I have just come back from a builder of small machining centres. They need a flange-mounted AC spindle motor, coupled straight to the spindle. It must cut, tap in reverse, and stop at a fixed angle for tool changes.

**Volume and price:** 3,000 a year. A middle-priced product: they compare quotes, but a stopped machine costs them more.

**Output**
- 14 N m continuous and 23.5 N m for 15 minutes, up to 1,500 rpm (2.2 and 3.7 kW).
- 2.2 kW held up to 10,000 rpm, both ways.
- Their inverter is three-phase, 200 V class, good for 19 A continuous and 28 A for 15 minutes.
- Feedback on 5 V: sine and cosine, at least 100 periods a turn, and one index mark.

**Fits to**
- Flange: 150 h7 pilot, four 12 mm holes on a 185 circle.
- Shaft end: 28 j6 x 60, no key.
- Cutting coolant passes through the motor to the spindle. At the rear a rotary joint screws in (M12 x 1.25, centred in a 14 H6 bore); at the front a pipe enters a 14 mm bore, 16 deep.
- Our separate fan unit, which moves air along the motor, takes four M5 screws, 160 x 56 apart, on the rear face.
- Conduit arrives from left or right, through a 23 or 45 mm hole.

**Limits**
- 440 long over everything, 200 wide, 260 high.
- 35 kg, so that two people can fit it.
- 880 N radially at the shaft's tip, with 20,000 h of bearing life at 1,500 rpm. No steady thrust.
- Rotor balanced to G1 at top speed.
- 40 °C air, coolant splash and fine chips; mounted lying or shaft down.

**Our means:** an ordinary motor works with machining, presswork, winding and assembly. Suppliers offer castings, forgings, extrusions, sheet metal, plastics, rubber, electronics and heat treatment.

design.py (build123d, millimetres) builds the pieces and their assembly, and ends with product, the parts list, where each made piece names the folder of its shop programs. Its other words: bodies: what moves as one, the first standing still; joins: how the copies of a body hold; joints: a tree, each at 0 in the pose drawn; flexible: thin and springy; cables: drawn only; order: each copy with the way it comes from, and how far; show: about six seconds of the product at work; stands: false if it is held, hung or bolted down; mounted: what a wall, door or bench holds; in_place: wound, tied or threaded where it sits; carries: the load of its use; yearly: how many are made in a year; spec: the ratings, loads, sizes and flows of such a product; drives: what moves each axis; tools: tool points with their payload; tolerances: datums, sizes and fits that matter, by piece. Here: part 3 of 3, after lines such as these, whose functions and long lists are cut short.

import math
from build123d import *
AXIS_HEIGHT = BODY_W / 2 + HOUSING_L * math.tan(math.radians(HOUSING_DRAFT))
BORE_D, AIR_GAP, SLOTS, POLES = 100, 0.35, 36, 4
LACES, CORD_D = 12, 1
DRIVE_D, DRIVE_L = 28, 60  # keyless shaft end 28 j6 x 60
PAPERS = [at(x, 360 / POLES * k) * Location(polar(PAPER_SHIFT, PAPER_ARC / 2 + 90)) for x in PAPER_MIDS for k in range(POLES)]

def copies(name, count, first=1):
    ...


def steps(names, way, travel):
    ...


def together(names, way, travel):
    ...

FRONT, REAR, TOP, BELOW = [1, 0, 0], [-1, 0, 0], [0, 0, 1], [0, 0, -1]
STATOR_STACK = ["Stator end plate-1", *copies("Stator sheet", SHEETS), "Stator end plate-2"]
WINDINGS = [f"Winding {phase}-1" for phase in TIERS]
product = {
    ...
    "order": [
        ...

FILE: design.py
        together(["Locknut-1"], FRONT, 80),
        together(["Labyrinth ring-1"], FRONT, 80),
        {"group": "stator", "steps": [
            {"put": STATOR_STACK[:1]}, *steps(STATOR_STACK[1:], REAR, 10),  # bonded, and both ends turned on a mandrel in the bore
            together(["Core pin-1"], REAR, 125),
            together(copies("Slot liner", SLOTS), REAR, 125),
            together(copies("Slot wedge", SLOTS), REAR, 125),  # they are drawn in with the coils
            *[{"put": [name], "in_place": "wound"} for name in WINDINGS],
            *[together([f"Inner phase paper-{k + 1}", f"Outer phase paper-{k + 1}"], FRONT if k < POLES else REAR, 40) for k in range(len(PAPERS))],
            together(["Thermistor-1"], REAR, 25),
            {"put": copies("Lacing", 2 * LACES), "in_place": "tied"}]},
        together(["@stator"], REAR, 280),  # from here on the drive end stands on the anvil, and backs the sensor ring and the collar
        {"group": "rear end", "steps": [{"put": ["Rear housing-1"]}, together(["Bearing sleeve-1"], FRONT, 65),  # and bored in place
                                        together(copies("Sensor dowel", 2), REAR, 30), together(["Wave washer-1"], FRONT, 65)]},
        together(["@rear end"], REAR, 135),
        together(copies("Lock washer", 4), REAR, 20),
        together(copies("Tie bolt", 4), REAR, 215),
        together(["Sensor ring-1"], REAR, 70),
        {"group": "sensor board", "steps": [{"put": ["Sensor board-1"]}, together(["Pickup-1", "Board header-1"], REAR, 10), together(["Board plug-1"], TOP, 10)]},
        together(["Sensor holder-1"], REAR, 30),
        together(["@sensor board"], REAR, 30),
        together(copies("Sensor washer", 2), REAR, 30),
        together(copies("Sensor lock washer", 2), REAR, 30),
        # Gap: with the screws loose, swing the pickup onto a 0.15 brass foil on the ring's highest teeth; tighten, the pivot's side first; draw the foil out to the rear.
        together(copies("Sensor screw", 2), REAR, 30),
        together(["Base gasket-1"], TOP, 10),
        {"group": "box", "steps": [{"put": ["Terminal box-1"]}, together(copies("Insert", 4), TOP, 15), together(["Grommet-1"], TOP, 50)]},
        together(["@box"], TOP, 30),
        {"group": "block", "steps": [{"put": ["Terminal block-1"]}, together(copies("Terminal stud", 3), BELOW, 30), together(copies("Stud nut", 3), TOP, 20)]},
        together(["@block"], TOP, 45),
        together([*copies("Washer", 4), "Serrated washer-1"], TOP, 45),
        together([*copies("Box screw", 2), *copies("Block screw", 2), "Earth post-1"], TOP, 60),
        together([*copies("Ring terminal", 3), *copies("Ring terminal sleeve", 3)], TOP, 35),
        together(copies("Washer", 4, 5), TOP, 40),
        together(copies("Spring washer", 4), TOP, 40),
        together([*copies("Terminal nut", 3), "Earth screw-1"], TOP, 45),
        together(["Signal socket-1"], TOP, 40),
        together(copies("Socket screw", 2), TOP, 45),
        {"put": ["Cover O-ring-1"], "path": [[-25, 0, 0], [0, 0, -6], [-70, 0, 0]]},
        {"put": ["Rear cover-1"], "path": [[-25, 0, 0], [0, 0, -6], [-70, 0, 0]]},  # over the stub and under the box, once the sensor is tried
        together(copies("Sealing ring", 4), REAR, 15),
        together(copies("Cover screw", 4), REAR, 35),
        together(["Rear collar-1"], REAR, 45),
        {"group": "lid", "steps": [{"put": ["Lid-1"]}, together(["Lid gasket-1"], BELOW, 10)]},
        together(["@lid"], TOP, 15),
        together(copies("Lid screw", 4), TOP, 20),
    ],
    "show": [{"move": {"spindle": 180}, "seconds": 1.2}, {"move": {"spindle": 1260}, "seconds": 2, "steady": True},
             {"move": {"spindle": 1440}, "seconds": 1}, {"move": {"spindle": 0}, "seconds": 2}],
    "carries": [{"on": ["Shaft-1"], "newtons": 880}],
    "stands": False, "mounted": ["Front bracket-1"],
    "spec": {"size": [397, 177, 232], "grams": 26000,
             "volts": 200, "watts": 2200, "mates": [["Front bracket-1", "PCD 185"], ["Shaft-1", "M12x1.25"]],
             "loads": [{"on": "Shaft-1", "newtons": 880, "way": BELOW, "at": [DRIVE_L, 0, AXIS_HEIGHT]}, {"joint": "spindle", "newton_metres": 23.5}]},
}
